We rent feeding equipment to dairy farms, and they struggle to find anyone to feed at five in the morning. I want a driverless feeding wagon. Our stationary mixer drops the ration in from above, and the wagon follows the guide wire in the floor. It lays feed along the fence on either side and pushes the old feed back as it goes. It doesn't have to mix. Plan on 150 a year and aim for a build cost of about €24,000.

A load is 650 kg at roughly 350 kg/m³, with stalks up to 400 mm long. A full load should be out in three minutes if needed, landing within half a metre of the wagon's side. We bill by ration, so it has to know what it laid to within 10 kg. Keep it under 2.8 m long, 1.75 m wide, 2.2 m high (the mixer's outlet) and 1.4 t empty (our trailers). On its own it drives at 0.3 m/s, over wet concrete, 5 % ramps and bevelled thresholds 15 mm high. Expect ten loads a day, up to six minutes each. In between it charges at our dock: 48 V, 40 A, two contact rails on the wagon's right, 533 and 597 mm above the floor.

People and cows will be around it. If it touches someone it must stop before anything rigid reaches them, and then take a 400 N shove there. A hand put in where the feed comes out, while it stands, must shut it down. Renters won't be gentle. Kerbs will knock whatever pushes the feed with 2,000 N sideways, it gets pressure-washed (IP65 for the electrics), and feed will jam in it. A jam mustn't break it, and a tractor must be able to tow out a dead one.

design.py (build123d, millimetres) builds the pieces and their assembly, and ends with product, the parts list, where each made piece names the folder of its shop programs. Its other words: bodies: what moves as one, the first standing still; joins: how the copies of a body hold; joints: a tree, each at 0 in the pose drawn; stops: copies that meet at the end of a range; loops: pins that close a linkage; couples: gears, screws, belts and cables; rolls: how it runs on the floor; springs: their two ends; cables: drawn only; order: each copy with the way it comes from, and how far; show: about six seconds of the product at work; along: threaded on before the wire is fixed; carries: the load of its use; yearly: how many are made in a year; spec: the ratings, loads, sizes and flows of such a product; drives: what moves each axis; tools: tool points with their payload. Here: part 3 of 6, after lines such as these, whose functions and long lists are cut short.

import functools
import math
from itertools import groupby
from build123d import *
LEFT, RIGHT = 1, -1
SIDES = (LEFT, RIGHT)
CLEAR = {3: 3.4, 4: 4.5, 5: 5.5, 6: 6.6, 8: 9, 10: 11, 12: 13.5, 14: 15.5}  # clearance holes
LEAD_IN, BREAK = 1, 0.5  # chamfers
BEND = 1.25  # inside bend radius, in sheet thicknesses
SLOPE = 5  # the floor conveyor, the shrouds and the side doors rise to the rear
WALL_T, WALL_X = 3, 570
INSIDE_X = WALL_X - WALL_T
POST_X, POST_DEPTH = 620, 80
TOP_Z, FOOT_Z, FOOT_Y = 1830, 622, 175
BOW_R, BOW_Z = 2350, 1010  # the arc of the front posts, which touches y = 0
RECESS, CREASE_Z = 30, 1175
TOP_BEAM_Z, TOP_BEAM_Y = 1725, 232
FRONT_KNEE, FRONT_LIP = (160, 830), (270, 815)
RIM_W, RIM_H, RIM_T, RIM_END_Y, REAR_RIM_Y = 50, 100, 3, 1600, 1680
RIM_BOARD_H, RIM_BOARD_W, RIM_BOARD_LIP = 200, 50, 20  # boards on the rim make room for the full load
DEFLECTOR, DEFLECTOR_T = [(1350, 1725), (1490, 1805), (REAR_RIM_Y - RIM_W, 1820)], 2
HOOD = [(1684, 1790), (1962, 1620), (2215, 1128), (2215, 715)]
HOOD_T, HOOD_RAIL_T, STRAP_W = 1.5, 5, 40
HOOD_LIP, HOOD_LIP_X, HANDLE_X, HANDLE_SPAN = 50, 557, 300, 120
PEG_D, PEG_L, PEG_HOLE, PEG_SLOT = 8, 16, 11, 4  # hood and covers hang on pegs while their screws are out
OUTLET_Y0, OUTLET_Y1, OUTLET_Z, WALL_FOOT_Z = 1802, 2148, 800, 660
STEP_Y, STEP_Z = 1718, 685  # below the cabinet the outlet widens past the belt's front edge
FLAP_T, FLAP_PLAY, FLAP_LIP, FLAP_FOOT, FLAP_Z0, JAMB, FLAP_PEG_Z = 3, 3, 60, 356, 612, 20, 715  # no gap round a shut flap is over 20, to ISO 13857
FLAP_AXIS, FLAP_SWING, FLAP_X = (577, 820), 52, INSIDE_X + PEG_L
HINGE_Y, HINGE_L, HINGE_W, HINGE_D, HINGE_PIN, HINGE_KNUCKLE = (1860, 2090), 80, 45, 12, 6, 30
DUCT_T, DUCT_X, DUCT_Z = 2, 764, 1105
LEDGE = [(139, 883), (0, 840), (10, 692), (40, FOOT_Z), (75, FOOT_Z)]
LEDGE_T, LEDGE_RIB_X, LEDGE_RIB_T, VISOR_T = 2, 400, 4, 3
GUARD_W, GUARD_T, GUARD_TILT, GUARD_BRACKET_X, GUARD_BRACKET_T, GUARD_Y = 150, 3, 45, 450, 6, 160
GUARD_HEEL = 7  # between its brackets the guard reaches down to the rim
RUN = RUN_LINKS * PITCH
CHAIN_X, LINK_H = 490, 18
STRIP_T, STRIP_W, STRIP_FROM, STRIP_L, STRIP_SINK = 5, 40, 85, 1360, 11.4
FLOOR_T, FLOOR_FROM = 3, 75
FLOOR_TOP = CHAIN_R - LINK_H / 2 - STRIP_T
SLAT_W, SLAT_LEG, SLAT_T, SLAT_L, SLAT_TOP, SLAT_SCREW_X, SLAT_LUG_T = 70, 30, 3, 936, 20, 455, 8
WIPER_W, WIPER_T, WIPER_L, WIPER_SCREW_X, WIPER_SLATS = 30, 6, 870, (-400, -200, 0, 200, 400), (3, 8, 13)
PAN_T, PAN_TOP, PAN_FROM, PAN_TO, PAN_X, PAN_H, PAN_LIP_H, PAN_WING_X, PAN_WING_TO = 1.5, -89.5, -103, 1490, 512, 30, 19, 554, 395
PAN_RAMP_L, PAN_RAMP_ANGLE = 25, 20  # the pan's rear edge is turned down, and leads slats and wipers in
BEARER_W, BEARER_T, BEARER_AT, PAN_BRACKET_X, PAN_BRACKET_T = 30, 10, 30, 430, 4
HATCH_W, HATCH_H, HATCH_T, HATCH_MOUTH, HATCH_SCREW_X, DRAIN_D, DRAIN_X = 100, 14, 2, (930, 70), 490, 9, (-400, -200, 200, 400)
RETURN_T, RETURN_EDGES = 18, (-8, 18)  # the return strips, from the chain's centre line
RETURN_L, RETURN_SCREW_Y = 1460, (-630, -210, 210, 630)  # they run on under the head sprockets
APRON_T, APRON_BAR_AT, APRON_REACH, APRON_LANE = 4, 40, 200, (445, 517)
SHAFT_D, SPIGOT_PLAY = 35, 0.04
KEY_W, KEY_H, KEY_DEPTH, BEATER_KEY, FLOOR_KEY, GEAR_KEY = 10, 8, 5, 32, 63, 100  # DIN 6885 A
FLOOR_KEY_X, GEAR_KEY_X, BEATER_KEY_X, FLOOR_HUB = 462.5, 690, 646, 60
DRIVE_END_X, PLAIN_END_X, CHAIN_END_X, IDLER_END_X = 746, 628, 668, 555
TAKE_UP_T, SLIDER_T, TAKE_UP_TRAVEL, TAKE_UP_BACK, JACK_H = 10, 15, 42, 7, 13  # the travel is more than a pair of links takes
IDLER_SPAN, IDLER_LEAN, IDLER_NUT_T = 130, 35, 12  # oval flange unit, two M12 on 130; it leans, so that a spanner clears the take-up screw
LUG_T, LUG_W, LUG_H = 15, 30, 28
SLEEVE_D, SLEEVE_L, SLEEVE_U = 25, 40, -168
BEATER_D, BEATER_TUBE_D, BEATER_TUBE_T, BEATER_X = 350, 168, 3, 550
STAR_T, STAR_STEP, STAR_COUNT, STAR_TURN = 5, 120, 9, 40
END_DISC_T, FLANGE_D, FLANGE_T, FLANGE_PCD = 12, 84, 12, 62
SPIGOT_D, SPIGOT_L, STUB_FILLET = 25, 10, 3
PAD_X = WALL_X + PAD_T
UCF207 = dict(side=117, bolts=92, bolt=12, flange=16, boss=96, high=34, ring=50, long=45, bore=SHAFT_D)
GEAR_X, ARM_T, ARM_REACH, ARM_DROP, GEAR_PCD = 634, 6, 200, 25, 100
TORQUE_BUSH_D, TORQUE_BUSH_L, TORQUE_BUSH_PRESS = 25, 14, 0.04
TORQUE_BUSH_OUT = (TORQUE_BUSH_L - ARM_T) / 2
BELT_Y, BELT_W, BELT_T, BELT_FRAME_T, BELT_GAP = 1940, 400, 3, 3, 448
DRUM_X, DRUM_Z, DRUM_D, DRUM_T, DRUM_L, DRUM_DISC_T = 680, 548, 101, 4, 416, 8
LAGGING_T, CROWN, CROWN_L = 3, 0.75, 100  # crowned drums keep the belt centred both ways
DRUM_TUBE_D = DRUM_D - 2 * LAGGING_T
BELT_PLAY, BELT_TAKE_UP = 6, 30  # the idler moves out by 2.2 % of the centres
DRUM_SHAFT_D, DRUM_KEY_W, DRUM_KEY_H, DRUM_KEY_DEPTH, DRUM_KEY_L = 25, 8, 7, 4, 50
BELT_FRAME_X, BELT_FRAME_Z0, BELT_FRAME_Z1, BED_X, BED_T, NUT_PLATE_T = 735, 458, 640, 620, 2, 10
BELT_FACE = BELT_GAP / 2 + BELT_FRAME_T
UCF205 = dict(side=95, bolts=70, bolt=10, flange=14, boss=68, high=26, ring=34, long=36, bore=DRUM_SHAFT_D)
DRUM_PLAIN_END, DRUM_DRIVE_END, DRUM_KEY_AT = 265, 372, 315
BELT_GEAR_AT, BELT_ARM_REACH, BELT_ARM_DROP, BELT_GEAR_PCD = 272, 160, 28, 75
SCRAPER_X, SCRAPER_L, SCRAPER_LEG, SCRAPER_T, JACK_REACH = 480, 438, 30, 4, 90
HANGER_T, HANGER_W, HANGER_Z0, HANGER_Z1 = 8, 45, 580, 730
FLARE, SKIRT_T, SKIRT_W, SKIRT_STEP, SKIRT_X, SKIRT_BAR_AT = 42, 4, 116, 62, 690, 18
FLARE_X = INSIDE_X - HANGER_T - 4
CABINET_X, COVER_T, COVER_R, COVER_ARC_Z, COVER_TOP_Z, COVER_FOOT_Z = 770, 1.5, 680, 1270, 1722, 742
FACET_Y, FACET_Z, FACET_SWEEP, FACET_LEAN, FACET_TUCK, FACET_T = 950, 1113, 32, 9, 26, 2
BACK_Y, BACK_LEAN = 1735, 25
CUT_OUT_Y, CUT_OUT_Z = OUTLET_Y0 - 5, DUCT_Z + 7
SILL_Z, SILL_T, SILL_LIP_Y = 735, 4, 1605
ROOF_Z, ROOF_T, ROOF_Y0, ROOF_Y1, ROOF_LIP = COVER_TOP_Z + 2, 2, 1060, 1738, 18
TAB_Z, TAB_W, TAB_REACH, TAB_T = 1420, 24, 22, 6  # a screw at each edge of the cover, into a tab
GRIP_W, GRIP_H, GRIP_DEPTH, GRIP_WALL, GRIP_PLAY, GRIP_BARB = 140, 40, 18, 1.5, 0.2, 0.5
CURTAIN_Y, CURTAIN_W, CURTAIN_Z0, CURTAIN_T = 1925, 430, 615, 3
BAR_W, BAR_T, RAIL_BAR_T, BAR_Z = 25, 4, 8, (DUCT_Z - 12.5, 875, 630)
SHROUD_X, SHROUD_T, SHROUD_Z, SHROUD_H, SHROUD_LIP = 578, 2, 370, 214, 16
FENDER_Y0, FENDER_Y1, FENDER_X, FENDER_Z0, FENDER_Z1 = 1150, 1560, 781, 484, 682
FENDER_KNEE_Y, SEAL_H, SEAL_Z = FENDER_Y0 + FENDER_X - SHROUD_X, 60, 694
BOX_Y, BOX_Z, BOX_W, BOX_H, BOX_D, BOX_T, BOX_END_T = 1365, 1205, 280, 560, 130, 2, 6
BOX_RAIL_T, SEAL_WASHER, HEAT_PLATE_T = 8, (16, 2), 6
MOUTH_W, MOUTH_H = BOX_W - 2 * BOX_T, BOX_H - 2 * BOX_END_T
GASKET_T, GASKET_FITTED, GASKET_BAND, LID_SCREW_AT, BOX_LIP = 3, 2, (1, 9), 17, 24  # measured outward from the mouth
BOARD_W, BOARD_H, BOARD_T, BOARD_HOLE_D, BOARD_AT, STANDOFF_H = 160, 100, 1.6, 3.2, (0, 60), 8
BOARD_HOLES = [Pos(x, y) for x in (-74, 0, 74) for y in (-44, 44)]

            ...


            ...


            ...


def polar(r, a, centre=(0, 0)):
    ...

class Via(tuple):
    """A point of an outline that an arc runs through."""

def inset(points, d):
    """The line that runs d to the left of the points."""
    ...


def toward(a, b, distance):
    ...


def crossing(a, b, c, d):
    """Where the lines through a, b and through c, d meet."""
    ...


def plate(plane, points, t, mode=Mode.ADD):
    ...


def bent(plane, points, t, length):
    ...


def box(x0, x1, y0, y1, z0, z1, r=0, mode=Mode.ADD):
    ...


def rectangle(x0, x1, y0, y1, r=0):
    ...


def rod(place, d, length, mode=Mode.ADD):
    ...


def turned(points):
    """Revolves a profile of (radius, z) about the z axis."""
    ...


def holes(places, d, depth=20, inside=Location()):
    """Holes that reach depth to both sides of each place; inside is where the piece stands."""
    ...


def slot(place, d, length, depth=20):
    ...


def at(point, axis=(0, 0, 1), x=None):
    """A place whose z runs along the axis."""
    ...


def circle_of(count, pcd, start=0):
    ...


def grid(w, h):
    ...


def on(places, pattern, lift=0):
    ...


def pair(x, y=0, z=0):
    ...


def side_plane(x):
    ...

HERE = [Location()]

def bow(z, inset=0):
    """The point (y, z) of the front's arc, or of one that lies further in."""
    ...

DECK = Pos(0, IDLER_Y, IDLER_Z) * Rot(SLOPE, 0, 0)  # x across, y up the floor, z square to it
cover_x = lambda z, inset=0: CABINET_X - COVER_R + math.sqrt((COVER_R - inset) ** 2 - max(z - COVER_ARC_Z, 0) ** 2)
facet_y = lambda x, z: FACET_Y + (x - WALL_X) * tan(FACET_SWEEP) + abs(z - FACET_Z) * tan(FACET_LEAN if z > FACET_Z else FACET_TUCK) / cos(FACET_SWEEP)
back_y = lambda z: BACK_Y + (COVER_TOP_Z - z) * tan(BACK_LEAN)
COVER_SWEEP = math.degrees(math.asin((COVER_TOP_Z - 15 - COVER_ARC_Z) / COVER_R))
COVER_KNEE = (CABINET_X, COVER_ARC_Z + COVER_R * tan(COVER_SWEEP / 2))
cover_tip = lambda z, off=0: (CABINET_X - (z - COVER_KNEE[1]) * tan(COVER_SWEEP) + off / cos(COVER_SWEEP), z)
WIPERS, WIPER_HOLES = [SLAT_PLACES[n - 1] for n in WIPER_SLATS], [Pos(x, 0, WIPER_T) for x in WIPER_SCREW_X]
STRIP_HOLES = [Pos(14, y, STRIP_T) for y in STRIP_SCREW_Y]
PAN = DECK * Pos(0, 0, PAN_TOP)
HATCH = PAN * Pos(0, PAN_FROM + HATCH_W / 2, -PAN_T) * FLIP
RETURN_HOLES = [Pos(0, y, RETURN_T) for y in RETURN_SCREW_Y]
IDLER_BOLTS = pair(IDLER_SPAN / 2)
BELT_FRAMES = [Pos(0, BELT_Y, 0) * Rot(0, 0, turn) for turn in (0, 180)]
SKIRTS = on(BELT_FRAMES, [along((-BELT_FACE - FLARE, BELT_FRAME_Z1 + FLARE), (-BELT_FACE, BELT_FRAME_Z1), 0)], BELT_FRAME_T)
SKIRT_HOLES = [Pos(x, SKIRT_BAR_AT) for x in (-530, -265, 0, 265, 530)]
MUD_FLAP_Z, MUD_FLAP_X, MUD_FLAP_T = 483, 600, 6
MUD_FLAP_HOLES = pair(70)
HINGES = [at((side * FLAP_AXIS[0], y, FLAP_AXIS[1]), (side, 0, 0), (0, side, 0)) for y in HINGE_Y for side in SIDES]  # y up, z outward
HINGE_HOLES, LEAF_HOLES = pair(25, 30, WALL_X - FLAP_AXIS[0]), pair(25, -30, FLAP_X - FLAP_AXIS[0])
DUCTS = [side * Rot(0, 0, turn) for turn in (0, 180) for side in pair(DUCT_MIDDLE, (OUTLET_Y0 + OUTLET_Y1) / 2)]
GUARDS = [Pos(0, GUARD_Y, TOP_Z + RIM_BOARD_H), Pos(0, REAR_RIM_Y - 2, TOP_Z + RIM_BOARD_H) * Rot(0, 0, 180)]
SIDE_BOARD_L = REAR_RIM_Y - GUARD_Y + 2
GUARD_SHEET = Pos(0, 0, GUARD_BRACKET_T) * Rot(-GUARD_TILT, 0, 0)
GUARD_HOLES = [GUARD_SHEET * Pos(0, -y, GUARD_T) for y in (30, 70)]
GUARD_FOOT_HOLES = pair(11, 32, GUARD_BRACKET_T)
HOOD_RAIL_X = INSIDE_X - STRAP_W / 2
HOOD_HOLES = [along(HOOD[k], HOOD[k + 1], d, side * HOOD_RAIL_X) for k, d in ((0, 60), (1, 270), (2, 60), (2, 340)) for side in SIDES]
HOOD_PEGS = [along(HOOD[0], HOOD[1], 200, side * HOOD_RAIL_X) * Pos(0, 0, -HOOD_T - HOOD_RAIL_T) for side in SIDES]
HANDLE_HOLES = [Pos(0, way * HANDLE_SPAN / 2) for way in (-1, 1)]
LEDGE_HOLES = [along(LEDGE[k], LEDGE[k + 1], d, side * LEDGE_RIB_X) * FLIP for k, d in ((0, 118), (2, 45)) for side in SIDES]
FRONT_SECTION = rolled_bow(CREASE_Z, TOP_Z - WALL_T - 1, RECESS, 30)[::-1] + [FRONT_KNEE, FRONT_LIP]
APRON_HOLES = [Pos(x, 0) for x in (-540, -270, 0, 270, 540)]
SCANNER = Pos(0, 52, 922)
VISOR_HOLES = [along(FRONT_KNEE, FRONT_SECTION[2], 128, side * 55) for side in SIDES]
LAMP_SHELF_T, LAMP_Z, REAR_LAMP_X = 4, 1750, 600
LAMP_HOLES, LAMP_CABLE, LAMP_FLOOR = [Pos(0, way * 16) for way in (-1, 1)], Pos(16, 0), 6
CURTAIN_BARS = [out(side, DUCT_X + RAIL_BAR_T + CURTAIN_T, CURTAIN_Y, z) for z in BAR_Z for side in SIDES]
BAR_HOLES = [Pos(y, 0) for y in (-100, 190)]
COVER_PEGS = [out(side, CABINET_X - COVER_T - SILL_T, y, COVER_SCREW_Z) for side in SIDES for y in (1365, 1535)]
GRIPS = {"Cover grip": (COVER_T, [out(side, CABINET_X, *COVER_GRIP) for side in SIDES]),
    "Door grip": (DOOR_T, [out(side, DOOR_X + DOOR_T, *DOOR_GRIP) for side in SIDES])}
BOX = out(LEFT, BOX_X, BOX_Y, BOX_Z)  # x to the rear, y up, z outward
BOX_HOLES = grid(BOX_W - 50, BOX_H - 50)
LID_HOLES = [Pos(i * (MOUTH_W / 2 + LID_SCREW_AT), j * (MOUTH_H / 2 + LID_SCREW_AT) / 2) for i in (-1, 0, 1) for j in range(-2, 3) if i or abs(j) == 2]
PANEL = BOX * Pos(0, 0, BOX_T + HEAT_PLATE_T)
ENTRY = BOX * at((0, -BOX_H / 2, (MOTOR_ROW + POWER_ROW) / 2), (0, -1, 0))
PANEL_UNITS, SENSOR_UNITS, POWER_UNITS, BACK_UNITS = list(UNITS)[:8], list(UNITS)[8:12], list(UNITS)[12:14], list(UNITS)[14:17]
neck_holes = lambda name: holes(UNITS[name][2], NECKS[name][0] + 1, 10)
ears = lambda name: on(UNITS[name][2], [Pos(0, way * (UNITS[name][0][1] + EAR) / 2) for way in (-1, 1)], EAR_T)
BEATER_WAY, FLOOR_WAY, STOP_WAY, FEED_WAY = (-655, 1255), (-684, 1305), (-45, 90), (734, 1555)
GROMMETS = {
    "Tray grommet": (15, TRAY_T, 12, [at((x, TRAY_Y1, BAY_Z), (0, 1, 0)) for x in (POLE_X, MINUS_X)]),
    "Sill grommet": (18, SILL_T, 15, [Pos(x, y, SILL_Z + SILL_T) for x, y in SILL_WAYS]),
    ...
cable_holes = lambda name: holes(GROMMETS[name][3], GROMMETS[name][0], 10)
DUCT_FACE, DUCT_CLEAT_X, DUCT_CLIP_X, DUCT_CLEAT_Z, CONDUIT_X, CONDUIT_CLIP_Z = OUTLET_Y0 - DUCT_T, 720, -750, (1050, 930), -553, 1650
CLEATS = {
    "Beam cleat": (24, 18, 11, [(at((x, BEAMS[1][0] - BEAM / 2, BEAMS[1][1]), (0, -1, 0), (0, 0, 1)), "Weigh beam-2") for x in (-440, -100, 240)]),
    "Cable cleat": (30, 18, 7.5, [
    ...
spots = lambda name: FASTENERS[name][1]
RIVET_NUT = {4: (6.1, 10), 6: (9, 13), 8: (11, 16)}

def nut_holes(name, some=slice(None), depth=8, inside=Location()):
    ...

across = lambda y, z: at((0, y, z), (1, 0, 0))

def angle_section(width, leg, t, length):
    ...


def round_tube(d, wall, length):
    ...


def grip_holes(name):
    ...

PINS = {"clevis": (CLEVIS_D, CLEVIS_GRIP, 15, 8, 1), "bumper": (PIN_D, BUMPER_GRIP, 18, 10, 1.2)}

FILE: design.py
def make_post_cheek(side=LEFT):
    with BuildPart() as cheek:
        plate(side_plane(-WALL_T / 2), [bow(FOOT_Z), (FOOT_Y + 5, FOOT_Z, 8), (FOOT_Y + 5, 680, 10), bow(745, POST_DEPTH), Via(bow(BOW_Z, POST_DEPTH)),
            bow(TOP_Z, POST_DEPTH), bow(TOP_Z), Via(bow(BOW_Z))], WALL_T)
        if side == LEFT:
            nut_holes("Stop nut", slice(2, 4), 700)
    return cheek.part


def make_front_wall():
    with BuildPart() as wall:
        bent(side_plane(-INSIDE_X), FRONT_SECTION, WALL_T, 2 * INSIDE_X)
        nut_holes("Visor nut")
        nut_holes("Apron nut")
    return wall.part


def make_top_beam():
    with BuildPart() as beam:
        bent(side_plane(-INSIDE_X), [(bow(TOP_BEAM_Z + WALL_T, RECESS)[0] - 1, TOP_BEAM_Z), bow(TOP_BEAM_Z), bow(TOP_Z), (TOP_BEAM_Y, TOP_Z)], -WALL_T,
            2 * INSIDE_X)
    return beam.part


def make_side_board():
    """Carries the side wall on upward; its folded head stiffens it"""
    head = RIM_BOARD_W - 2
    with BuildPart() as side_board:
        bent(Plane.XZ.offset(-SIDE_BOARD_L / 2), [(0, 0), (0, RIM_BOARD_H), (head, RIM_BOARD_H), (head, RIM_BOARD_H - RIM_BOARD_LIP)], -WALL_T,
            SIDE_BOARD_L)
    return side_board.part


def make_end_board():
    """Stands on the top beam or the rear rim, and carries a fill guard"""
    inner = RIM_BOARD_W - 2
    with BuildPart() as end_board:
        bent(side_plane(-INSIDE_X), [(-2, -RIM_BOARD_H), (inner, -RIM_BOARD_H), (inner, 0), (-2, 0)], WALL_T, 2 * INSIDE_X)
        nut_holes("Guard nut", slice(4), inside=GUARDS[0])
    return end_board.part


def make_deflector():
    """Roofs the upper beater's rising side, and turns what it throws back into the hopper"""
    with BuildPart() as deflector:
        bent(side_plane(-INSIDE_X), DEFLECTOR, DEFLECTOR_T, 2 * INSIDE_X)
    return deflector.part


def make_rim_cap():
    with BuildPart() as cap:
        box(2 - RIM_W / 2, RIM_W / 2 - 2, 2 - RIM_H / 2, RIM_H / 2 - 2, 0, WALL_T, 4)
    return cap.part


def make_floor():
    with BuildPart() as floor:
        box(-INSIDE_X, INSIDE_X, FLOOR_FROM, RUN, -FLOOR_T, 0)
        for side in SIDES:
            box(side * CHAIN_X - 20, side * CHAIN_X + 20, RUN - 70, RUN + 20, -FLOOR_T, 0, 5, Mode.SUBTRACT)
        holes(spots("Strip screw"), CLEAR[5], inside=DECK * Pos(0, 0, FLOOR_TOP))
    return floor.part


def make_apron():
    """A rubber flap that closes the gap under the front wall; each slat lifts it in passing"""
    half, end = INSIDE_X - 2, APRON_BAR_AT + APRON_REACH
    with BuildPart() as apron:
        box(-half, half, -BAR_W / 2, end, 0, APRON_T, 5)
        for side in SIDES:
            box(*sorted(side * x for x in APRON_LANE), APRON_BAR_AT + 28, end + 20, 0, APRON_T, 8, Mode.SUBTRACT)
        holes(APRON_HOLES, CLEAR[6])
    return apron.part


def make_apron_bar():
    with BuildPart() as bar:
        box(5 - INSIDE_X, INSIDE_X - 5, -BAR_W / 2, BAR_W / 2, APRON_T, APRON_T + BAR_T, 3)
        holes(APRON_HOLES, CLEAR[6])
    return bar.part


def chain_strip(edges, length, t, screws):  # its ends are mitred, as a lead-in for the chain
    low, high = (length + t) / 2, (length - t) / 2
    with BuildPart() as strip:
        plate(side_plane(edges[0]), [(-low, 0), (low, 0), (high, t), (-high, t)], edges[1] - edges[0])
        with Locations(*screws):
            CounterSinkHole(CLEAR[5] / 2, STRIP_SINK / 2, t, 90)
    return strip.part


def make_wear_strip():
    return chain_strip((-STRIP_W / 2, STRIP_W / 2 + 4), STRIP_L, STRIP_T, STRIP_HOLES)


def make_return_strip():
    """Carries the chain's slack run from where it leaves the head sprocket, so that the slats stay clear of the pan."""
    return chain_strip(RETURN_EDGES, RETURN_L, RETURN_T, RETURN_HOLES)


def make_belly_pan():
    """Shuts the return run and the idler in from below, and keeps feed off the chassis; it slides out forward. Its low end is open over the hatch"""
    mouth_x, mouth_y = (size / 2 for size in HATCH_MOUTH)
    half = [(PAN_X, 0), (PAN_X, PAN_H), (PAN_WING_X, PAN_H)]
    wing = [(PAN_WING_X, 3), (PAN_WING_X, PAN_H), (SLAT_L / 2 + 2, PAN_H), (SLAT_L / 2 + 2, PAN_LIP_H)]
    both = lambda points: [(-x, z) for x, z in points[::-1]] + points
    knee = (PAN_TO + 4, 0)
    with BuildPart() as pan:
        bent(Plane.XZ.offset(-PAN_TO), both(half), -PAN_T, PAN_TO - PAN_FROM - 4)
        box(-600, 600, PAN_WING_TO, PAN_TO + 10, PAN_H - 3 * PAN_T, 2 * PAN_H, mode=Mode.SUBTRACT)
        bent(side_plane(4 - PAN_X), [(PAN_FROM + 10, 0), (PAN_FROM, 0), (PAN_FROM, 10)], PAN_T, 2 * PAN_X - 8)
        plate(Plane.XZ.offset(-PAN_FROM), both(wing), PAN_T)
        bent(side_plane(-SLAT_L / 2 - 2), [(PAN_TO - 10, 0), knee, polar(PAN_RAMP_L, -PAN_RAMP_ANGLE, knee)], -PAN_T, SLAT_L + 4)
        plate(Plane(PAN.inverse() * HATCH).offset(-2 * PAN_T), rectangle(-mouth_x, mouth_x, -mouth_y, mouth_y, 10), 3 * PAN_T, Mode.SUBTRACT)
        holes(spots("Return screw"), CLEAR[5], 30, PAN)
        nut_holes("Hatch nut", inside=PAN)
    return pan.part


def make_pan_hatch():
    """The wipers sweep the pan onto it, and juice drains through it; it comes off on two screws, with ledge and pan in place"""
    half, end = HATCH_W / 2, HATCH_SCREW_X + 20
    with BuildPart() as hatch:
        bent(side_plane(-end), [(-half, HATCH_H), (-half, 0), (half, 0), (half, HATCH_H)], HATCH_T, 2 * end)
        holes(pair(HATCH_SCREW_X), CLEAR[6])
        holes([Pos(x, HATCH_MOUTH[1] / 2 - DRAIN_D) for x in DRAIN_X], DRAIN_D)
    return hatch.part


def make_pan_bearer():
    with BuildPart() as bearer:
        box(-PAN_BRACKET_X - 20, PAN_BRACKET_X + 20, -BEARER_W / 2, BEARER_W / 2, 0, BEARER_T, 3)
        holes(pair(PAN_BRACKET_X), 8)
    return bearer.part


def make_pan_bracket():
    with BuildPart() as pan_bracket:
        bent(side_plane(-STRAP_W / 2), [polar(55, -90 - SLOPE), (0, 0), (BEARER_AT + 20, 0)], -PAN_BRACKET_T, STRAP_W)
        holes([Pos(0, BEARER_AT)], CLEAR[8])
    return pan_bracket.part


def make_take_up_plate():
    """Carries the idler bearing, and closes the wall's window; with ledge and belly pan it keeps hands from the slats"""
    under_floor, step = FLOOR_TOP - FLOOR_T - 4, FLOOR_FROM - 10
    with BuildPart() as take_up:
        plate(side_plane(-TAKE_UP_T / 2), [(-140, -62, 10), (-60, -82, 10), (235, -82, 10), (235, under_floor, 10), (step, under_floor, 4), (step, 94, 4),
            (-10, 115, 10), (-100, 124, 10), (-140, 40, 10)], TAKE_UP_T)
        holes([across(*STOP_WAY)], GROMMETS["Take-up grommet"][0])
        for bolt in IDLER_BOLTS:
            slot(across(*polar(bolt.position.X, -IDLER_LEAN, (TAKE_UP_BACK - TAKE_UP_TRAVEL / 2, 0))), CLEAR[12], TAKE_UP_TRAVEL)
    return take_up.part

def lozenge(middle, end, t):
    """A plate round the idler's two bolts, with these radii in the middle and at its ends."""
    flare = math.degrees(math.acos((middle - end) / (IDLER_SPAN / 2)))
    half = lambda a: [polar(middle, a - flare), polar(end, a - flare, polar(IDLER_SPAN / 2, a)), Via(polar(IDLER_SPAN / 2 + end, a)),
        polar(end, a + flare, polar(IDLER_SPAN / 2, a)), polar(middle, a + flare), Via(polar(middle, a + 90))]
    plate(Plane.XY, half(0) + half(180), t)


def make_slider():  # carries the idler bearing along the take-up slots; its bolts are slackened from outside
    with BuildPart() as slider:
        lozenge(28, 17, SLIDER_T)
        holes(IDLER_BOLTS, CLEAR[12])
    return slider.part


def make_idler_nut_plate():
    """Lies round the bearing's boss, behind its flange, so that nothing needs holding inside"""
    with BuildPart() as nut_plate:
        lozenge(55, 16, IDLER_NUT_T)
        holes(HERE, UCF207["boss"] - 8)
        holes(IDLER_BOLTS, 12)
    return nut_plate.part


def make_jack_lug():
    with BuildPart() as lug:
        plate(Plane.XY.offset(-LUG_T / 2), [(-JACK_H, -LUG_W / 2), (LUG_H - JACK_H, -LUG_W / 2, 8), (LUG_H - JACK_H, LUG_W / 2, 8),
            (-JACK_H, LUG_W / 2)], LUG_T)
        holes(HERE, 10)
    return lug.part


def make_take_up_sleeve():
    r, bore = SLEEVE_D / 2, CLEAR[10] / 2
    with BuildPart() as sleeve:
        turned([(bore, -SLEEVE_L), (r, -SLEEVE_L), (r, -LEAD_IN), (r - LEAD_IN, 0), (bore, 0)])
    return sleeve.part


# Round posts, welded at the foot and tapped at the head: diameter, length, thread
POSTS = {"torque": (30, GEAR_X - ARM_T - TORQUE_BUSH_OUT - PAD_X, 12), "belt": (30, BELT_GEAR_AT - ARM_T - TORQUE_BUSH_OUT - BELT_FACE, 12)}
POST_THREAD, POST_RUN_OUT = 22, 6


def make_post(kind):
    d, length, thread = POSTS[kind]
    core, drilled = (thread - COARSE[thread]) / 2, POST_THREAD + POST_RUN_OUT
    with BuildPart() as post:
        turned([(0, -length), (d / 2, -length), (d / 2, -LEAD_IN), (d / 2 - LEAD_IN, 0), (thread / 2, 0), (thread / 2, -POST_THREAD), (core, -POST_THREAD),
            (core, -drilled), (0, -drilled - core * tan(31))])
    return post.part


def make_hood_rail():
    line = inset(HOOD, -HOOD_T)
    with BuildPart() as rail:
        bent(side_plane(-STRAP_W / 2), [toward(line[0], line[1], 15), *line[1:3], toward(line[3], line[2], 40)], -HOOD_RAIL_T, STRAP_W)
        nut_holes("Hood nut", slice(0, None, 2), inside=Pos(HOOD_RAIL_X, 0, 0))
        holes(HOOD_PEGS[:1], PEG_D + 0.2, inside=Pos(HOOD_RAIL_X, 0, 0))
    return rail.part


def make_peg():
    with BuildPart() as peg:
        rod(Location(), PEG_D, PEG_L)
    return peg.part


def make_hood():
    """Its lip laps inside the rear belt frame and leads the feed onto the skirt"""
    y, z = HOOD[-1]
    with BuildPart() as hood:
        bent(side_plane(1 - INSIDE_X), [*HOOD, (y - HOOD_LIP, z - HOOD_LIP)], -HOOD_T, 2 * INSIDE_X - 2)
        for side in SIDES:
            box(*sorted((side * HOOD_LIP_X, side * 600)), y - 100, y + 10, z - 100, z + 5, mode=Mode.SUBTRACT)
        holes(HOOD_HOLES, CLEAR[8])
        holes(HOOD_PEGS, PEG_HOLE)
        holes(spots("Handle screw"), CLEAR[6])
    return hood.part


def make_ledge():
    with BuildPart() as ledge:
        bent(side_plane(1 - INSIDE_X), LEDGE, LEDGE_T, 2 * INSIDE_X - 2)
        holes(LEDGE_HOLES, CLEAR[8], 10)
        nut_holes("Stop nut", slice(2))
        cable_holes("Ledge grommet")
    return ledge.part


def make_ledge_rib():
    line = inset(LEDGE[:4], LEDGE_T)
    root = crossing(*line[:2], *FRONT_SECTION[2:4])
    with BuildPart() as rib:
        bent(side_plane(-STRAP_W / 2), [toward(root, FRONT_KNEE, 45), root, *line[1:3], toward(line[3], line[2], 10)], LEDGE_RIB_T, STRAP_W)
        nut_holes("Ledge nut", slice(0, None, 2), inside=Pos(LEDGE_RIB_X, 0, 0))
    return rib.part


def make_visor():
    """Carries the scanner and keeps feed off its window."""
    z = SCANNER.position.Z - VISOR_T
    corner = crossing((0, z), (1, z), *FRONT_SECTION[2:4])
    with BuildPart() as visor:
        bent(side_plane(-75), [(-10, z), corner, toward(FRONT_KNEE, FRONT_SECTION[2], 150)], VISOR_T, 150)
        holes([SCANNER], 56, 10)
        holes(spots("Scanner screw"), CLEAR[3], 5)
        holes(VISOR_HOLES, CLEAR[6], 5)
    return visor.part


def make_lamp_shelf():
    with BuildPart() as shelf:
        plate(Plane.XY.offset(-LAMP_SHELF_T), [(-20, 42), (-28, 0), Via((0, -28)), (28, 0), (20, 42)], LAMP_SHELF_T)
        holes(LAMP_HOLES, 4)
        holes([LAMP_CABLE], 15)
    return shelf.part


def make_fill_guard():
    with BuildPart() as guard:
        box(-POST_X, POST_X, -GUARD_W - 5, GUARD_HEEL, 0, GUARD_T, 5)
        for side in SIDES:
            box(side * GUARD_BRACKET_X - 24, side * GUARD_BRACKET_X + 24, -5, GUARD_HEEL + 10, 0, GUARD_T, 2, Mode.SUBTRACT)
        holes(on(pair(GUARD_BRACKET_X), GUARD_HOLES), CLEAR[6], inside=GUARD_SHEET)
    return guard.part


def make_guard_bracket():
    with BuildPart() as guard_bracket:
        bent(side_plane(-22), [polar(88, 180 - GUARD_TILT, (0, GUARD_BRACKET_T)), (0, GUARD_BRACKET_T), (46, GUARD_BRACKET_T)], -GUARD_BRACKET_T, 44)
        holes(GUARD_HOLES, 6, 12)
        holes(GUARD_FOOT_HOLES, CLEAR[6], 8)
    return guard_bracket.part


# ---------------------------------------------------------------- side cabinets
def make_cabinet_front(side=LEFT):
    """Two swept facets that meet in a level crease."""
    crease = Plane((WALL_X, FACET_Y, FACET_Z), x_dir=(-sin(FACET_SWEEP), cos(FACET_SWEEP), 0), z_dir=(cos(FACET_SWEEP), sin(FACET_SWEEP), 0))
    inner, outer, knee = WALL_X + FACET_T * sin(FACET_SWEEP), CABINET_X - COVER_T - 0.5, 4
    start, end = ((x - WALL_X) / cos(FACET_SWEEP) for x in (inner + 0.8, outer))
    arc = lambda z: (cover_x(z, COVER_T + 0.5), z)
    upper = [(outer, COVER_ARC_Z), Via(arc(1500)), arc(COVER_TOP_Z - 4), (inner, COVER_TOP_Z - 4)]
    lower = [(outer, COVER_FOOT_Z), (inner, SILL_Z - 20)]
    legs = [polar(knee, 90 - FACET_LEAN), polar(knee, FACET_TUCK - 90)]
    with BuildPart() as front:
        bent(crease.offset(start), [legs[0], (0, 0), legs[1]], FACET_T, end - start)
        for leg, corners, t in zip(legs, (upper, lower), (-FACET_T, FACET_T)):
            root = crease.from_local_coords((*leg, 0))
            facet = Plane(root, x_dir=crease.z_dir, z_dir=crease.z_dir.cross(root - crease.origin))
            flat = lambda p: tuple(facet.to_local_coords(Vector(p[0], facet_y(*p), p[1])))[:2]
            plate(facet, [(start, 0), (end, 0), *[type(p)(flat(p)) for p in corners]], t)
        if side == RIGHT:
            mirror(about=Plane.YZ, mode=Mode.REPLACE)
    return front.part


def make_cabinet_back(side=LEFT):
    leaning = Plane((0, BACK_Y, COVER_TOP_Z), x_dir=(1, 0, 0), z_dir=(0, -cos(BACK_LEAN), -sin(BACK_LEAN)))
    flat = lambda x, z: (x, (z - COVER_TOP_Z) / cos(BACK_LEAN))
    arc = lambda z: flat(cover_x(z, COVER_T + 0.8), z)
    foot = DUCT_Z + FACET_T * sin(BACK_LEAN)
    with BuildPart() as back:
        plate(leaning, [flat(WALL_X, foot), arc(foot), arc(COVER_ARC_Z), Via(arc(1390)), arc(1500), Via(arc(1610)), arc(COVER_TOP_Z - 4),
            flat(WALL_X, COVER_TOP_Z - 4)], FACET_T)
        nut_holes("Stop nut", slice(4, 6))
        if side == LEFT:
            nut_holes("Back nut")
            for name in BACK_UNITS:
                neck_holes(name)
        else:
            mirror(about=Plane.YZ, mode=Mode.REPLACE)
            cable_holes("Cabinet grommet")
    return back.part


def make_cabinet_sill(side=LEFT):  # its lip ends where the floor gearmotor slides out
    outer, back = CABINET_X - COVER_T, DUCT_FACE
    front = lambda x: facet_y(x, SILL_Z) + 3.2
    with BuildPart() as sill:
        bent(Plane.XZ.offset(-back), [(WALL_X, SILL_Z), (outer, SILL_Z), (outer, SILL_Z + 38)], SILL_T, 700)
        plate(Plane.XY, [(WALL_X, front(WALL_X)), (outer - 15, front(outer)), (outer + 5, front(outer)), (outer + 5, SILL_LIP_Y), (outer - 10, SILL_LIP_Y),
            (outer - 10, back), (WALL_X, back)], 900, Mode.INTERSECT)
        nut_holes("Cover nut")
        holes(COVER_PEGS, PEG_D + 0.2, 8)
        holes(ears("Cover switch"), 4)
        if side == RIGHT:
            mirror(about=Plane.YZ, mode=Mode.REPLACE)
        cable_holes("Sill grommet")
        cable_holes("Beater grommet")
    return sill.part


def make_cabinet_roof(side=LEFT):
    """Closes the cabinet's top; the cover's upper edge tucks under its lip"""
    corner = cover_tip(ROOF_Z, 1)
    with BuildPart() as roof:
        bent(Plane.XZ.offset(-ROOF_Y1), [(WALL_X, ROOF_Z), corner, polar(ROOF_LIP, COVER_SWEEP - 90, corner)], ROOF_T, ROOF_Y1 - ROOF_Y0)
        if side == LEFT:
            cable_holes("Roof grommet")
        else:
            mirror(about=Plane.YZ, mode=Mode.REPLACE)
    return roof.part


def make_cover_tab():
    top = -COVER_T - 0.3  # its corners touch the curved cover
    with BuildPart() as tab:
        plate(Plane.XY.offset(top - TAB_T), [(-TAB_REACH, -TAB_W / 2), (0, -TAB_W / 2), Via((TAB_W / 2, 0)), (0, TAB_W / 2), (-TAB_REACH, TAB_W / 2)], TAB_T)
        holes(HERE, 6)
    return tab.part


def make_cabinet_cover(side=LEFT):
    front = lambda z: (facet_y(cover_x(z), z) - 2, z)
    with BuildPart() as cover:
        bent(Plane.XZ.offset(-2200), [(CABINET_X, COVER_FOOT_Z), (*COVER_KNEE, COVER_R), cover_tip(COVER_TOP_Z)], COVER_T, 1300)
        plate(side_plane(500), [front(COVER_FOOT_Z - 5), (CUT_OUT_Y, COVER_FOOT_Z - 5), (CUT_OUT_Y, CUT_OUT_Z, 5), (back_y(CUT_OUT_Z) + 3, CUT_OUT_Z),
            (back_y(COVER_TOP_Z + 5) + 3, COVER_TOP_Z + 5),
                                front(COVER_TOP_Z + 5), Via(front(1620)), front(1500), Via(front(1390)), front(COVER_ARC_Z - 10), front(FACET_Z)], 300,
                                    Mode.INTERSECT)
        holes(spots("Cover screw") + spots("Tab screw"), CLEAR[6])
        for peg in COVER_PEGS[:2]:
            slot(peg * Pos(0, -PEG_SLOT / 2) * Rot(0, 0, 90), PEG_HOLE, PEG_SLOT)
        grip_holes("Cover grip")
        if side == RIGHT:
            mirror(about=Plane.YZ, mode=Mode.REPLACE)
    return cover.part


def make_outlet_duct(front=False):
    """Half a duct; two meet in a seam along the roof. The front one ends at the sill, over the outlet's step."""
    half = (OUTLET_Y1 - OUTLET_Y0) / 2 + DUCT_T
    with BuildPart() as duct:
        bent(side_plane((WALL_X - DUCT_X) / 2), [(-half, SILL_Z if front else WALL_FOOT_Z + 30), (-half, DUCT_Z), (0, DUCT_Z)], -DUCT_T, DUCT_X - WALL_X)
        if front:
            holes(GROMMETS["Duct grommet"][3][:1], GROMMETS["Duct grommet"][0], 10, DUCTS[0])
    return duct.part


def make_outlet_flap(side=LEFT):
    """Bars the outlet behind the curtain. Feed swings it out until its wing meets the sill; its lip weights it shut, and pegs keep it from being pushed in"""
    (x, z), front, rear, tip = FLAP_AXIS, OUTLET_Y0 + FLAP_PLAY, OUTLET_Y1 - FLAP_PLAY, STEP_Y - 6
    top, wing = z - HINGE_D, z - (z - SILL_Z + (FLAP_X + FLAP_T - x) * sin(FLAP_SWING)) / cos(FLAP_SWING)
    over_skirt = lambda y: (y, FLAP_Z0 + abs(y - BELT_Y) - FLAP_FOOT / 2, 5)
    with BuildPart() as flap:
        bent(Plane.XZ.offset(-rear), [(FLAP_X, FLAP_Z0), (FLAP_X, top), (FLAP_X + FLAP_LIP, top)], -FLAP_T, rear - tip)
        plate(side_plane(WALL_X), [(front, z), (front, wing, FLAP_PLAY), (tip, wing, 3),
            *[over_skirt(y) for y in (tip, BELT_Y - FLAP_FOOT / 2, BELT_Y + FLAP_FOOT / 2, rear)], (rear, z)], 2 * FLAP_LIP, Mode.INTERSECT)
        holes(on(HINGES[::2], LEAF_HOLES), CLEAR[6], 5)
        if side == RIGHT:
            mirror(about=Plane.YZ, mode=Mode.REPLACE)
    return flap.part


def make_curtain_rail():
    with BuildPart() as rail:
        box(OUTLET_Y0 - DUCT_T - CURTAIN_Y, CURTAIN_W / 2 + 10, -BAR_W / 2, BAR_W / 2, -CURTAIN_T - RAIL_BAR_T, -CURTAIN_T, 3)
        holes(BAR_HOLES, 6)
    return rail.part


def make_curtain():
    with BuildPart() as curtain:
        plate(side_plane(-CURTAIN_T / 2), rectangle(CURTAIN_Y - CURTAIN_W / 2, CURTAIN_Y + CURTAIN_W / 2, CURTAIN_Z0, DUCT_Z, 5), CURTAIN_T)
        holes(on(CURTAIN_BARS[::2], BAR_HOLES), CLEAR[6], 800)
    return curtain.part


def make_curtain_bar(short=False):
    """Weights the curtain, with a short bar behind it. A short one also clamps the curtain's head, clear of the cabinet's cover."""
    with BuildPart() as bar:
        box(CUT_OUT_Y + 10 - CURTAIN_Y if short else -CURTAIN_W / 2, CURTAIN_W / 2 + 10, -BAR_W / 2, BAR_W / 2, 0, BAR_T, 3)
        holes(BAR_HOLES, CLEAR[6])
    return bar.part


# ---------------------------------------------------------------- rotors
def keyway(r, z, length, width=KEY_W, depth=KEY_DEPTH):
    """A closed keyway on the +x side of a shaft along z."""
    slot(at((r, 0, z), (1, 0, 0), (0, 0, 1)), width, length - width, depth)


# Bright bar shafts along z: diameter, ends, keyways (middle, length)
SHAFTS = {
    "head": (SHAFT_D, -DRIVE_END_X, PLAIN_END_X, [(-GEAR_KEY_X, GEAR_KEY), (-FLOOR_KEY_X, FLOOR_KEY), (FLOOR_KEY_X, FLOOR_KEY)]),
    "idler": (SHAFT_D, -IDLER_END_X, IDLER_END_X, [(-FLOOR_KEY_X, FLOOR_KEY), (FLOOR_KEY_X, FLOOR_KEY)]),
    "drive_drum": (DRUM_SHAFT_D, -DRUM_PLAIN_END, DRUM_DRIVE_END, [(DRUM_KEY_AT, DRUM_KEY_L)]),
    "idler_drum": (DRUM_SHAFT_D, -DRUM_PLAIN_END, DRUM_PLAIN_END, []),
}
KEY_SECTION = {SHAFT_D: (KEY_W, KEY_DEPTH), DRUM_SHAFT_D: (DRUM_KEY_W, DRUM_KEY_DEPTH)}  # DIN 6885


def make_shaft(kind):
    d, z0, z1, keys = SHAFTS[kind]
    r = d / 2
    with BuildPart() as shaft:
        turned([(0, z0), (r - LEAD_IN, z0), (r, z0 + LEAD_IN), (r, z1 - LEAD_IN), (r - LEAD_IN, z1), (0, z1)])
        for z, length in keys:
            keyway(r, z, length, *KEY_SECTION[d])
    return shaft.part


# Beater stubs from the beater's end face: length, keyway
STUBS = {"drive": (DRIVE_END_X - BEATER_X, (GEAR_KEY_X - BEATER_X, GEAR_KEY)), "chain": (CHAIN_END_X - BEATER_X, (BEATER_KEY_X - BEATER_X, BEATER_KEY))}


def make_stub(kind):
    """Journal, flange and spigot are turned in one, so that the beater runs true."""
    (length, key), r, spigot = STUBS[kind], SHAFT_D / 2, (SPIGOT_D - SPIGOT_PLAY) / 2
    with BuildPart() as stub:
        turned([(0, -SPIGOT_L), (spigot - LEAD_IN, -SPIGOT_L), (spigot, LEAD_IN - SPIGOT_L), (spigot, 0), (FLANGE_D / 2, 0), (FLANGE_D / 2, FLANGE_T),
            (r, FLANGE_T, STUB_FILLET), (r, length - LEAD_IN), (r - LEAD_IN, length), (0, length)])
        keyway(r, *key)
        holes(circle_of(4, FLANGE_PCD, 45), CLEAR[8])
    return stub.part


def make_beater_tube():
    with BuildPart() as tube:
        round_tube(BEATER_TUBE_D, BEATER_TUBE_T, 2 * BEATER_X)
    return tube.part


def make_beater_disc():
    with BuildPart() as disc:
        rod(Pos(0, 0, -END_DISC_T), BEATER_TUBE_D - 2 * BEATER_TUBE_T - 0.4, END_DISC_T)
        holes(HERE, SPIGOT_D)
        holes(circle_of(4, FLANGE_PCD, 45), 8)
    return disc.part


def make_beater_star():
    """Three swept-back teeth, which shed long fibres."""
    ring, tip = BEATER_TUBE_D / 2 + 18, BEATER_D / 2
    tooth = lambda a: [polar(ring, a - 20), polar(tip, a), polar(tip, a + 3), polar(ring + 35, a + 12), polar(ring, a + 32), Via(polar(ring, a + 66))]
    with BuildPart() as star:
        plate(Plane.XY.offset(-STAR_T / 2), [p for a in (0, 120, 240) for p in tooth(a)], STAR_T)
        holes(HERE, BEATER_TUBE_D + 0.4)
    return star.part


def make_slat():
    """A channel whose legs hang down to 4 above the floor; it bears 11.9 kN at its middle, and the drive's clutch slips at 8.1."""
    half = SLAT_W / 2
    with BuildPart() as slat:
        box(-SLAT_L / 2, SLAT_L / 2, -half, half, 0, SLAT_LEG)
        box(-SLAT_L / 2, SLAT_L / 2, SLAT_T - half, half - SLAT_T, SLAT_T, SLAT_LEG, mode=Mode.SUBTRACT)
        holes(pair(SLAT_SCREW_X), CLEAR[8])
        holes(WIPER_HOLES, CLEAR[5])
    return slat.part


def make_pan_wiper():
    """Rides on every fifth slat, and comes back 1 above the pan once the chain lies on its strips."""
    with BuildPart() as wiper:
        box(-WIPER_L / 2, WIPER_L / 2, -WIPER_W / 2, WIPER_W / 2, 0, WIPER_T)
        with Locations(*WIPER_HOLES):
            CounterSinkHole(CLEAR[5] / 2, STRIP_SINK / 2, WIPER_T, 90)
    return wiper.part


def torque_arm(reach, drop, pcd, screw, bore):
    r, lean = pcd / 2 + 12, math.degrees(math.atan2(drop, -reach))
    eye, flare = (-reach, drop), math.degrees(math.acos((r - 20) / math.hypot(reach, drop)))
    with BuildPart() as arm:
        plate(Plane.XY, [polar(r, lean + flare), Via(polar(r, lean + 180)), polar(r, lean - flare), polar(20, lean - flare, eye), Via(polar(20, lean, eye)),
            polar(20, lean + flare, eye)], ARM_T)
        holes(HERE, bore)
        holes(circle_of(4, pcd, 45), CLEAR[screw])
        holes([Pos(*eye)], TORQUE_BUSH_D)
    return arm.part


def make_torque_arm():
    return torque_arm(ARM_REACH, ARM_DROP, GEAR_PCD, 8, 60)


def make_belt_arm():
    return torque_arm(BELT_ARM_REACH, -BELT_ARM_DROP, BELT_GEAR_PCD, 6, 44)


# ---------------------------------------------------------------- cross belt
def make_belt_frame(front=True):  # longer at the idler's end, for the take-up
    y, idler = -BELT_FACE, RIGHT if front else LEFT
    with BuildPart() as frame:
        bent(side_plane(-BELT_FRAME_X - BELT_TAKE_UP * front), [(y + 28, BELT_FRAME_Z0), (y, BELT_FRAME_Z0), (y, BELT_FRAME_Z1),
            (y - FLARE, BELT_FRAME_Z1 + FLARE)], -BELT_FRAME_T, 2 * BELT_FRAME_X + BELT_TAKE_UP)
        for side in SIDES:
            box(*sorted((side * FLARE_X, side * 800)), y - 60, 0, BELT_FRAME_Z1 - 10, 800, mode=Mode.SUBTRACT)
            drum, reach = at((side * DRUM_X, y, DRUM_Z), (0, -1, 0), (side, 0, 0)), BELT_TAKE_UP if side == idler else BELT_PLAY
            slot(drum * Pos(50, 0), DRUM_SHAFT_D + 7, 120)
            for bolt in grid(UCF205["bolts"], UCF205["bolts"]):
                slot(drum * bolt * Pos((reach - BELT_PLAY) / 2, 0), CLEAR[10], reach + BELT_PLAY)
        holes(on(SKIRTS[:1], SKIRT_HOLES), CLEAR[6], 8, BELT_FRAMES[0])
        if front:
            holes(spots("Flap screw"), CLEAR[6], inside=BELT_FRAMES[0])
    return frame.part


def make_belt_skirt():
    """Rubber that runs down the frame's flare and laps the belt's edge by 15"""
    between_hangers = INSIDE_X - HANGER_T - 0.5
    half = [(between_hangers, 0), (between_hangers, SKIRT_STEP, 3), (SKIRT_X, SKIRT_STEP, 10), (SKIRT_X, SKIRT_W, 10)]
    with BuildPart() as skirt:
        plate(Plane.XY, half + [(-p[0], *p[1:]) for p in half[::-1]], SKIRT_T)
        holes(SKIRT_HOLES, CLEAR[6])
    return skirt.part


def make_skirt_bar():
    with BuildPart() as bar:
        box(-FLARE_X, FLARE_X, SKIRT_BAR_AT - BAR_W / 2, SKIRT_BAR_AT + BAR_W / 2, SKIRT_T, SKIRT_T + BAR_T, 3)
        holes(SKIRT_HOLES, CLEAR[6])
    return bar.part


def make_slider_bed():
    top, half = DRUM_Z + DRUM_D / 2 - 0.2, BELT_GAP / 2
    with BuildPart() as bed:
        bent(side_plane(-BED_X), [(-half, top - 30), (-half, top), (half, top), (half, top - 30)], -BED_T, 2 * BED_X)
    return bed.part


def make_belt_scraper():
    """Ties the frames' lower flanges together; the belt's return run, drawn straight, sags onto its edge and is stripped"""
    with BuildPart() as scraper:
        angle_section(SCRAPER_LEG, SCRAPER_LEG, SCRAPER_T, SCRAPER_L)
    return scraper.part


def make_belt_hanger():
    with BuildPart() as hanger:
        plate(side_plane(-HANGER_T / 2), rectangle(-HANGER_W / 2, HANGER_W / 2, HANGER_Z0, HANGER_Z1, 2), HANGER_T)
        holes([across(0, p.position.Z) for p in spots("Hanger bolt")[:2]], 8)
    return hanger.part


def crowned(r):
    return [(r - CROWN, -DRUM_L / 2), (r, CROWN_L - DRUM_L / 2), (r, DRUM_L / 2 - CROWN_L), (r - CROWN, DRUM_L / 2)]


def make_drum_tube():
    bore = DRUM_TUBE_D / 2 - DRUM_T
    with BuildPart() as tube:
        turned([(bore, -DRUM_L / 2), *crowned(DRUM_TUBE_D / 2), (bore, DRUM_L / 2)])
    return tube.part


def make_drum_disc():
    with BuildPart() as disc:
        rod(Pos(0, 0, -DRUM_DISC_T / 2), DRUM_TUBE_D - 2 * DRUM_T - 0.4, DRUM_DISC_T)
        holes(HERE, DRUM_SHAFT_D + 0.2)
        holes([Pos(30, 0)], 8.5)
    return disc.part


def make_nut_plate():
    """Clamps a drum bearing to the slots of the frame"""
    half, gap = UCF205["side"] / 2, DRUM_SHAFT_D / 2 + 4
    with BuildPart() as nut_plate:
        box(-half, half, -half, half, -BELT_FRAME_T - NUT_PLATE_T, -BELT_FRAME_T, 10)
        holes(HERE, 2 * gap)
        holes(grid(UCF205["bolts"], UCF205["bolts"]), 10)
    return nut_plate.part


def make_mud_flap():
    """Keeps the falling feed out of the wheel's track."""
    with BuildPart() as flap:
        plate(Plane.XY.offset(-MUD_FLAP_T / 2), [(-90, 12), (90, 12), (90, -100, 20), (148, -228, 10), (120, -245, 10), (-90, -222, 10)], MUD_FLAP_T)
        holes(MUD_FLAP_HOLES, CLEAR[6])
    return flap.part


def make_flap_bar():
    with BuildPart() as bar:
        box(-90, 90, -12, 12, 0, BAR_T, 3)
        holes(MUD_FLAP_HOLES, CLEAR[6])
    return bar.part


# ---------------------------------------------------------------- control box
def make_box_rail():
    with BuildPart() as rail:
        box(-BOX_W / 2, BOX_W / 2, -15, 15, -BOX_RAIL_T, 0, 3)
        holes(pair(BOX_W / 2 - 25), 6)
    return rail.part


def make_control_box():
    """Back and sides; ends and flange are welded on all round, so that it is tight."""
    half, high = BOX_W / 2, BOX_D - BOX_END_T
    with BuildPart() as control_box:
        bent(Plane.XZ.offset(-MOUTH_H / 2), [(-half, high), (-half, 0), (half, 0), (half, high)], BOX_T, MOUTH_H)
        holes(BOX_HOLES, CLEAR[6])
    return control_box.part


def make_box_end(way):
    """The top (way = 1), or the bottom with the opening for the cable entry."""
    half, high, r = BOX_W / 2, BOX_D - BOX_END_T, BOX_T * (BEND + 1)
    with BuildPart() as end:
        plate(Plane.XZ.offset(-way * (MOUTH_H + BOX_END_T) / 2 - BOX_END_T / 2), [(-half, high), (-half, 0, r), (half, 0, r), (half, high)], BOX_END_T)
        if way < 0:
            plate(Plane(BOX.inverse() * ENTRY).offset(-10), rectangle(-111, 111, -32, 32, 6), 15, Mode.SUBTRACT)
            holes(spots("Entry screw"), 4, inside=BOX)
    return end.part


def round_mouth(margin, t, mode=Mode.ADD):
    box(-MOUTH_W / 2 - margin, MOUTH_W / 2 + margin, -MOUTH_H / 2 - margin, MOUTH_H / 2 + margin, 0, t, 3 + min(margin, 7), mode)


def make_box_flange():
    with BuildPart() as flange:
        round_mouth(BOX_LIP, BOX_END_T)
        round_mouth(0, BOX_END_T, Mode.SUBTRACT)
        holes(LID_HOLES, 5)
    return flange.part


def make_box_gasket():
    """Closed-cell foam, drawn as cut; the lid squeezes it by a third. The lid's screws lie outside it."""
    with BuildPart() as gasket:
        round_mouth(GASKET_BAND[1], GASKET_T)
        round_mouth(GASKET_BAND[0], GASKET_T, Mode.SUBTRACT)
    return gasket.part


def make_lid_spacer():
    """The lid is screwed down on it, which sets the gasket's squeeze."""
    with BuildPart() as spacer:
        round_mouth(BOX_LIP, GASKET_FITTED)
        round_mouth(GASKET_BAND[1] + 1, GASKET_FITTED, Mode.SUBTRACT)
        holes(LID_HOLES, CLEAR[5])
    return spacer.part


def make_box_lid():
    with BuildPart() as lid:
        round_mouth(BOX_LIP, BOX_T)
        holes(LID_HOLES, CLEAR[5])
    return lid.part


def make_heat_plate():
    with BuildPart() as heat_plate:
        box(8 - BOX_W / 2, BOX_W / 2 - 8, 8 - BOX_H / 2, BOX_H / 2 - 8, -HEAT_PLATE_T, 0, 6)
        holes(BOX_HOLES, CLEAR[6])
        holes(spots("Panel screw"), 4, inside=PANEL)
        holes(on([Pos(*BOARD_AT)], BOARD_HOLES), 3)
    return heat_plate.part


def make_controller_board():
    with BuildPart() as board:
        box(-BOARD_W / 2, BOARD_W / 2, -BOARD_H / 2, BOARD_H / 2, 0, BOARD_T)
        holes(BOARD_HOLES, BOARD_HOLE_D)
    return board.part


# ---------------------------------------------------------------- bought parts, by their outer sizes
COARSE = {3: 0.5, 4: 0.7, 5: 0.8, 6: 1, 8: 1.25, 10: 1.5, 12: 1.75, 14: 2}
HEXAGON = {8: (13, 5.3), 10: (16, 6.4), 12: (18, 7.5)}
LOCK_NUT = {5: (8, 4.7, 6.2), 6: (10, 5.2, 7), 8: (13, 6.8, 9.2), 12: (18, 10.8, 14.4), 14: (21, 12.8, 17)}
CAP_HEAD = {4: (7, 3), 6: (10, 5), 8: (13, 6), 10: (16, 8)}
ROUND_HEAD = {"ISO7380": {5: (9.5, 2.75, 3), 6: (10.5, 3.3, 4), 8: (14, 4.4, 5)}, "ISO7045": {3: (5.6, 2.4, 2), 4: (8, 3.1, 2.5)}}


def hexagon(across_flats, z, height, mode=Mode.ADD):
    plate(Plane.XY.offset(z), [polar(across_flats / 2 / cos(30), 60 * k) for k in range(6)], height, mode)


@functools.cache
def make_fastener(name):
    standard, size = name.split()
    d, length = (int(n) for n in (size[1:] + "x0").split("x")[:2])
    with BuildPart() as fastener:
        if standard == "ISO7040":
            flats, high, overall = LOCK_NUT[d]
            hexagon(flats, 0, high)
            rod(Location(), 0.94 * flats, overall)
            holes(HERE, d)
        else:
            rod(Pos(0, 0, -length), d, length)
        if standard == "ISO4017":
            hexagon(HEXAGON[d][0], 0, HEXAGON[d][1])
        elif standard == "ISO4762":
            rod(Location(), CAP_HEAD[d][0], d)
            hexagon(CAP_HEAD[d][1], d / 2, d, Mode.SUBTRACT)
        elif standard == "ISO10642":
            turned([(0, 0), (1.12 * d, 0), (d / 2, -0.62 * d), (0, -0.62 * d)])
            hexagon(0.6 * d, -0.4 * d, d, Mode.SUBTRACT)
        elif standard == "ISO4026":
            hexagon(d / 2, -0.4 * d, d, Mode.SUBTRACT)
        elif standard in ROUND_HEAD:
            head, high, key = ROUND_HEAD[standard][d]
            turned([(0, 0), (head / 2, 0), (head / 2, 0.15 * high), Via((0.4 * head, 0.65 * high)), (0.24 * head, high), (0, high)])
            hexagon(key, 0.3 * high, high, Mode.SUBTRACT)
    return fastener.part


def make_clip(kind):  # DIN 6799
    groove, t = PINS[kind][3:]
    with BuildPart() as clip:
        rod(Location(), 2 * groove, t)
        holes(HERE, groove)
        plate(Plane.XY, [(0, -0.42 * groove), (groove, -0.45 * groove), (groove, 0.45 * groove), (0, 0.42 * groove)], t, Mode.SUBTRACT)
    return clip.part


def make_rivet_nut(thread):  # without its thin head and the bulge that setting raises behind the sheet
    d, length = RIVET_NUT[thread]
    with BuildPart() as nut:
        rod(Pos(0, 0, -length), d, length)
        holes(HERE, thread)
    return nut.part


def make_washer(size, bore):
    with BuildPart() as washer:
        rod(Location(), *size)
        holes(HERE, bore)
    return washer.part


def make_cleat(name):
    span, high, radius, _ = CLEATS[name]
    eye = lambda r: rectangle(-span / 2 - r, span / 2 + r, high - r, high + r, r - 2)
    with BuildPart() as cleat:
        box(-span / 2 - 9, span / 2 + 9, -10, 10, 0, 1.5, 3)
        box(-span / 2 - 4, span / 2 + 4, -4, 4, 0, high)
        plate(Plane.XZ.offset(-4), eye(radius + 1.4), 8)
        plate(Plane.XZ.offset(-4), eye(radius), 8, Mode.SUBTRACT)
    return cleat.part

def make_grip(name):
    t, half_w, half_h = GRIPS[name][0], GRIP_W / 2, GRIP_H / 2
    with BuildPart() as grip:
        box(-half_w - 5, half_w + 5, -half_h - 5, half_h + 5, 0, 2, 10)
        box(-half_w, half_w, -half_h, half_h, -GRIP_DEPTH, 0, 6)
        for way in (-1, 1):
            plate(side_plane(-30), [(way * half_h, -t), (way * (half_h + GRIP_PLAY + GRIP_BARB), -t), (way * half_h, -t - 4)], 60)
        box(GRIP_WALL - half_w, half_w - GRIP_WALL, GRIP_WALL - half_h, half_h - GRIP_WALL, GRIP_WALL - GRIP_DEPTH, 2, 6 - GRIP_WALL, Mode.SUBTRACT)
    return grip.part


def make_hood_handle():
    outer, inner = HANDLE_SPAN / 2 + 8, HANDLE_SPAN / 2 - 8
    with BuildPart() as handle:
        plate(side_plane(-10), [(-outer, 0), (-outer, 48, 22), (outer, 48, 22), (outer, 0), (inner, 0), (inner, 35, 10), (-inner, 35, 10), (-inner, 0)], 20)
        holes(HANDLE_HOLES, 6, 12)
    return handle.part


def make_torque_bush():
    with BuildPart() as bush:
        rod(Pos(0, 0, 1), TORQUE_BUSH_D + TORQUE_BUSH_PRESS, TORQUE_BUSH_L - 2)
        rod(Location(), 18, TORQUE_BUSH_L)
        holes(HERE, 12.2)
    return bush.part


def make_drum_lagging():
    with BuildPart() as lagging:
        turned(crowned(DRUM_D / 2) + crowned(DRUM_TUBE_D / 2)[::-1])
    return lagging.part


def make_grommet(name):
    hole, t, bore, _ = GROMMETS[name]
    r, lip = hole / 2, hole / 2 + 1
    with BuildPart() as grommet:
        turned([(bore / 2, 2), (r + 3, 2), (r + 3, 0), (r, 0), (r, -t), (lip, -t), (r - 1, -t - 3), (bore / 2, -t - 3)])
    return grommet.part


def make_lip_seal():
    """Closes the gap over the wheel box without touching the weighed hopper."""
    with BuildPart() as seal:
        bent(Plane.XY.offset(-SEAL_H / 2), [(SHROUD_X + 25, FENDER_Y0 + 25), (FENDER_X, FENDER_KNEE_Y), (FENDER_X, FENDER_Y1)], SHROUD_T, SEAL_H)
    return seal.part


def make_key(width, height, length):  # DIN 6885 A; x from the floor of its keyway, z along the shaft
    with BuildPart() as key:
        with BuildSketch(Plane((0, 0, 0), x_dir=(0, 0, 1), z_dir=(1, 0, 0))):
            SlotOverall(length, width)
        extrude(amount=height)
    return key.part


def keyed_bore(d, z0, z1):
    width = KEY_SECTION[d][0]
    rod(Pos(0, 0, z0), d, z1 - z0, Mode.SUBTRACT)
    box(0, d / 2 + 3.3, -width / 2, width / 2, z0, z1, mode=Mode.SUBTRACT)


def set_screw_hole(d, z):
    rod(at((0, 0, z), (0, 1, 0)), d, 40, Mode.SUBTRACT)


def make_bearing_housing(unit, oval=False):
    half = unit["side"] / 2
    with BuildPart() as housing:
        if oval:
            plate(Plane.XY, [(-72, -14), (-20, -41), Via((0, -45)), (20, -41), (72, -14), Via((81, 0)), (72, 14), (20, 41), Via((0, 45)), (-20, 41), (-72, 14),
                Via((-81, 0))], unit["flange"])
        else:
            box(-half, half, -half, half, 0, unit["flange"], 12)
        boss = unit["boss"] / 2 - 5 * oval
        turned([(0, 0), (boss, 0), (boss, unit["flange"]), (boss - 4, unit["high"]), (0, unit["high"])])
        holes(HERE, unit["ring"] + 0.1, 60)
        holes(IDLER_BOLTS if oval else grid(unit["bolts"], unit["bolts"]), unit["bolt"] + 2, 60)
    return housing.part


def make_bearing_insert(unit):  # with one of its two set screws
    with BuildPart() as insert:
        rod(Pos(0, 0, 3), unit["ring"], unit["long"] - 3)
        holes(HERE, unit["bore"], 60)
        set_screw_hole(6, (unit["high"] + unit["long"]) / 2)
    return insert.part


def make_sprocket(pitch, teeth, roller, width, hub, screw_z):
    """Hub inward, teeth about z = 0, a tooth gap on the y axis."""
    r, step = pitch / 2 / math.sin(math.pi / teeth), 360 / teeth
    tip, flank = r + 0.45 * roller, math.degrees(0.95 * roller / r)
    gap = lambda a: [polar(tip, a - min(1.6 * flank, 0.42 * step)), polar(roller / 2 + 0.1, a - 120, polar(r, a)), Via(polar(r - roller / 2 - 0.1, a)),
        polar(roller / 2 + 0.1, a + 120, polar(r, a)), polar(tip, a + min(1.6 * flank, 0.42 * step))]
    with BuildPart() as sprocket:
        plate(Plane.XY.offset(-width / 2), [p for k in range(teeth) for p in gap(90 + k * step)], width)
        rod(Pos(0, 0, -hub), 60, hub)
        keyed_bore(SHAFT_D, -hub, width)
        set_screw_hole(8, screw_z)
    return sprocket.part
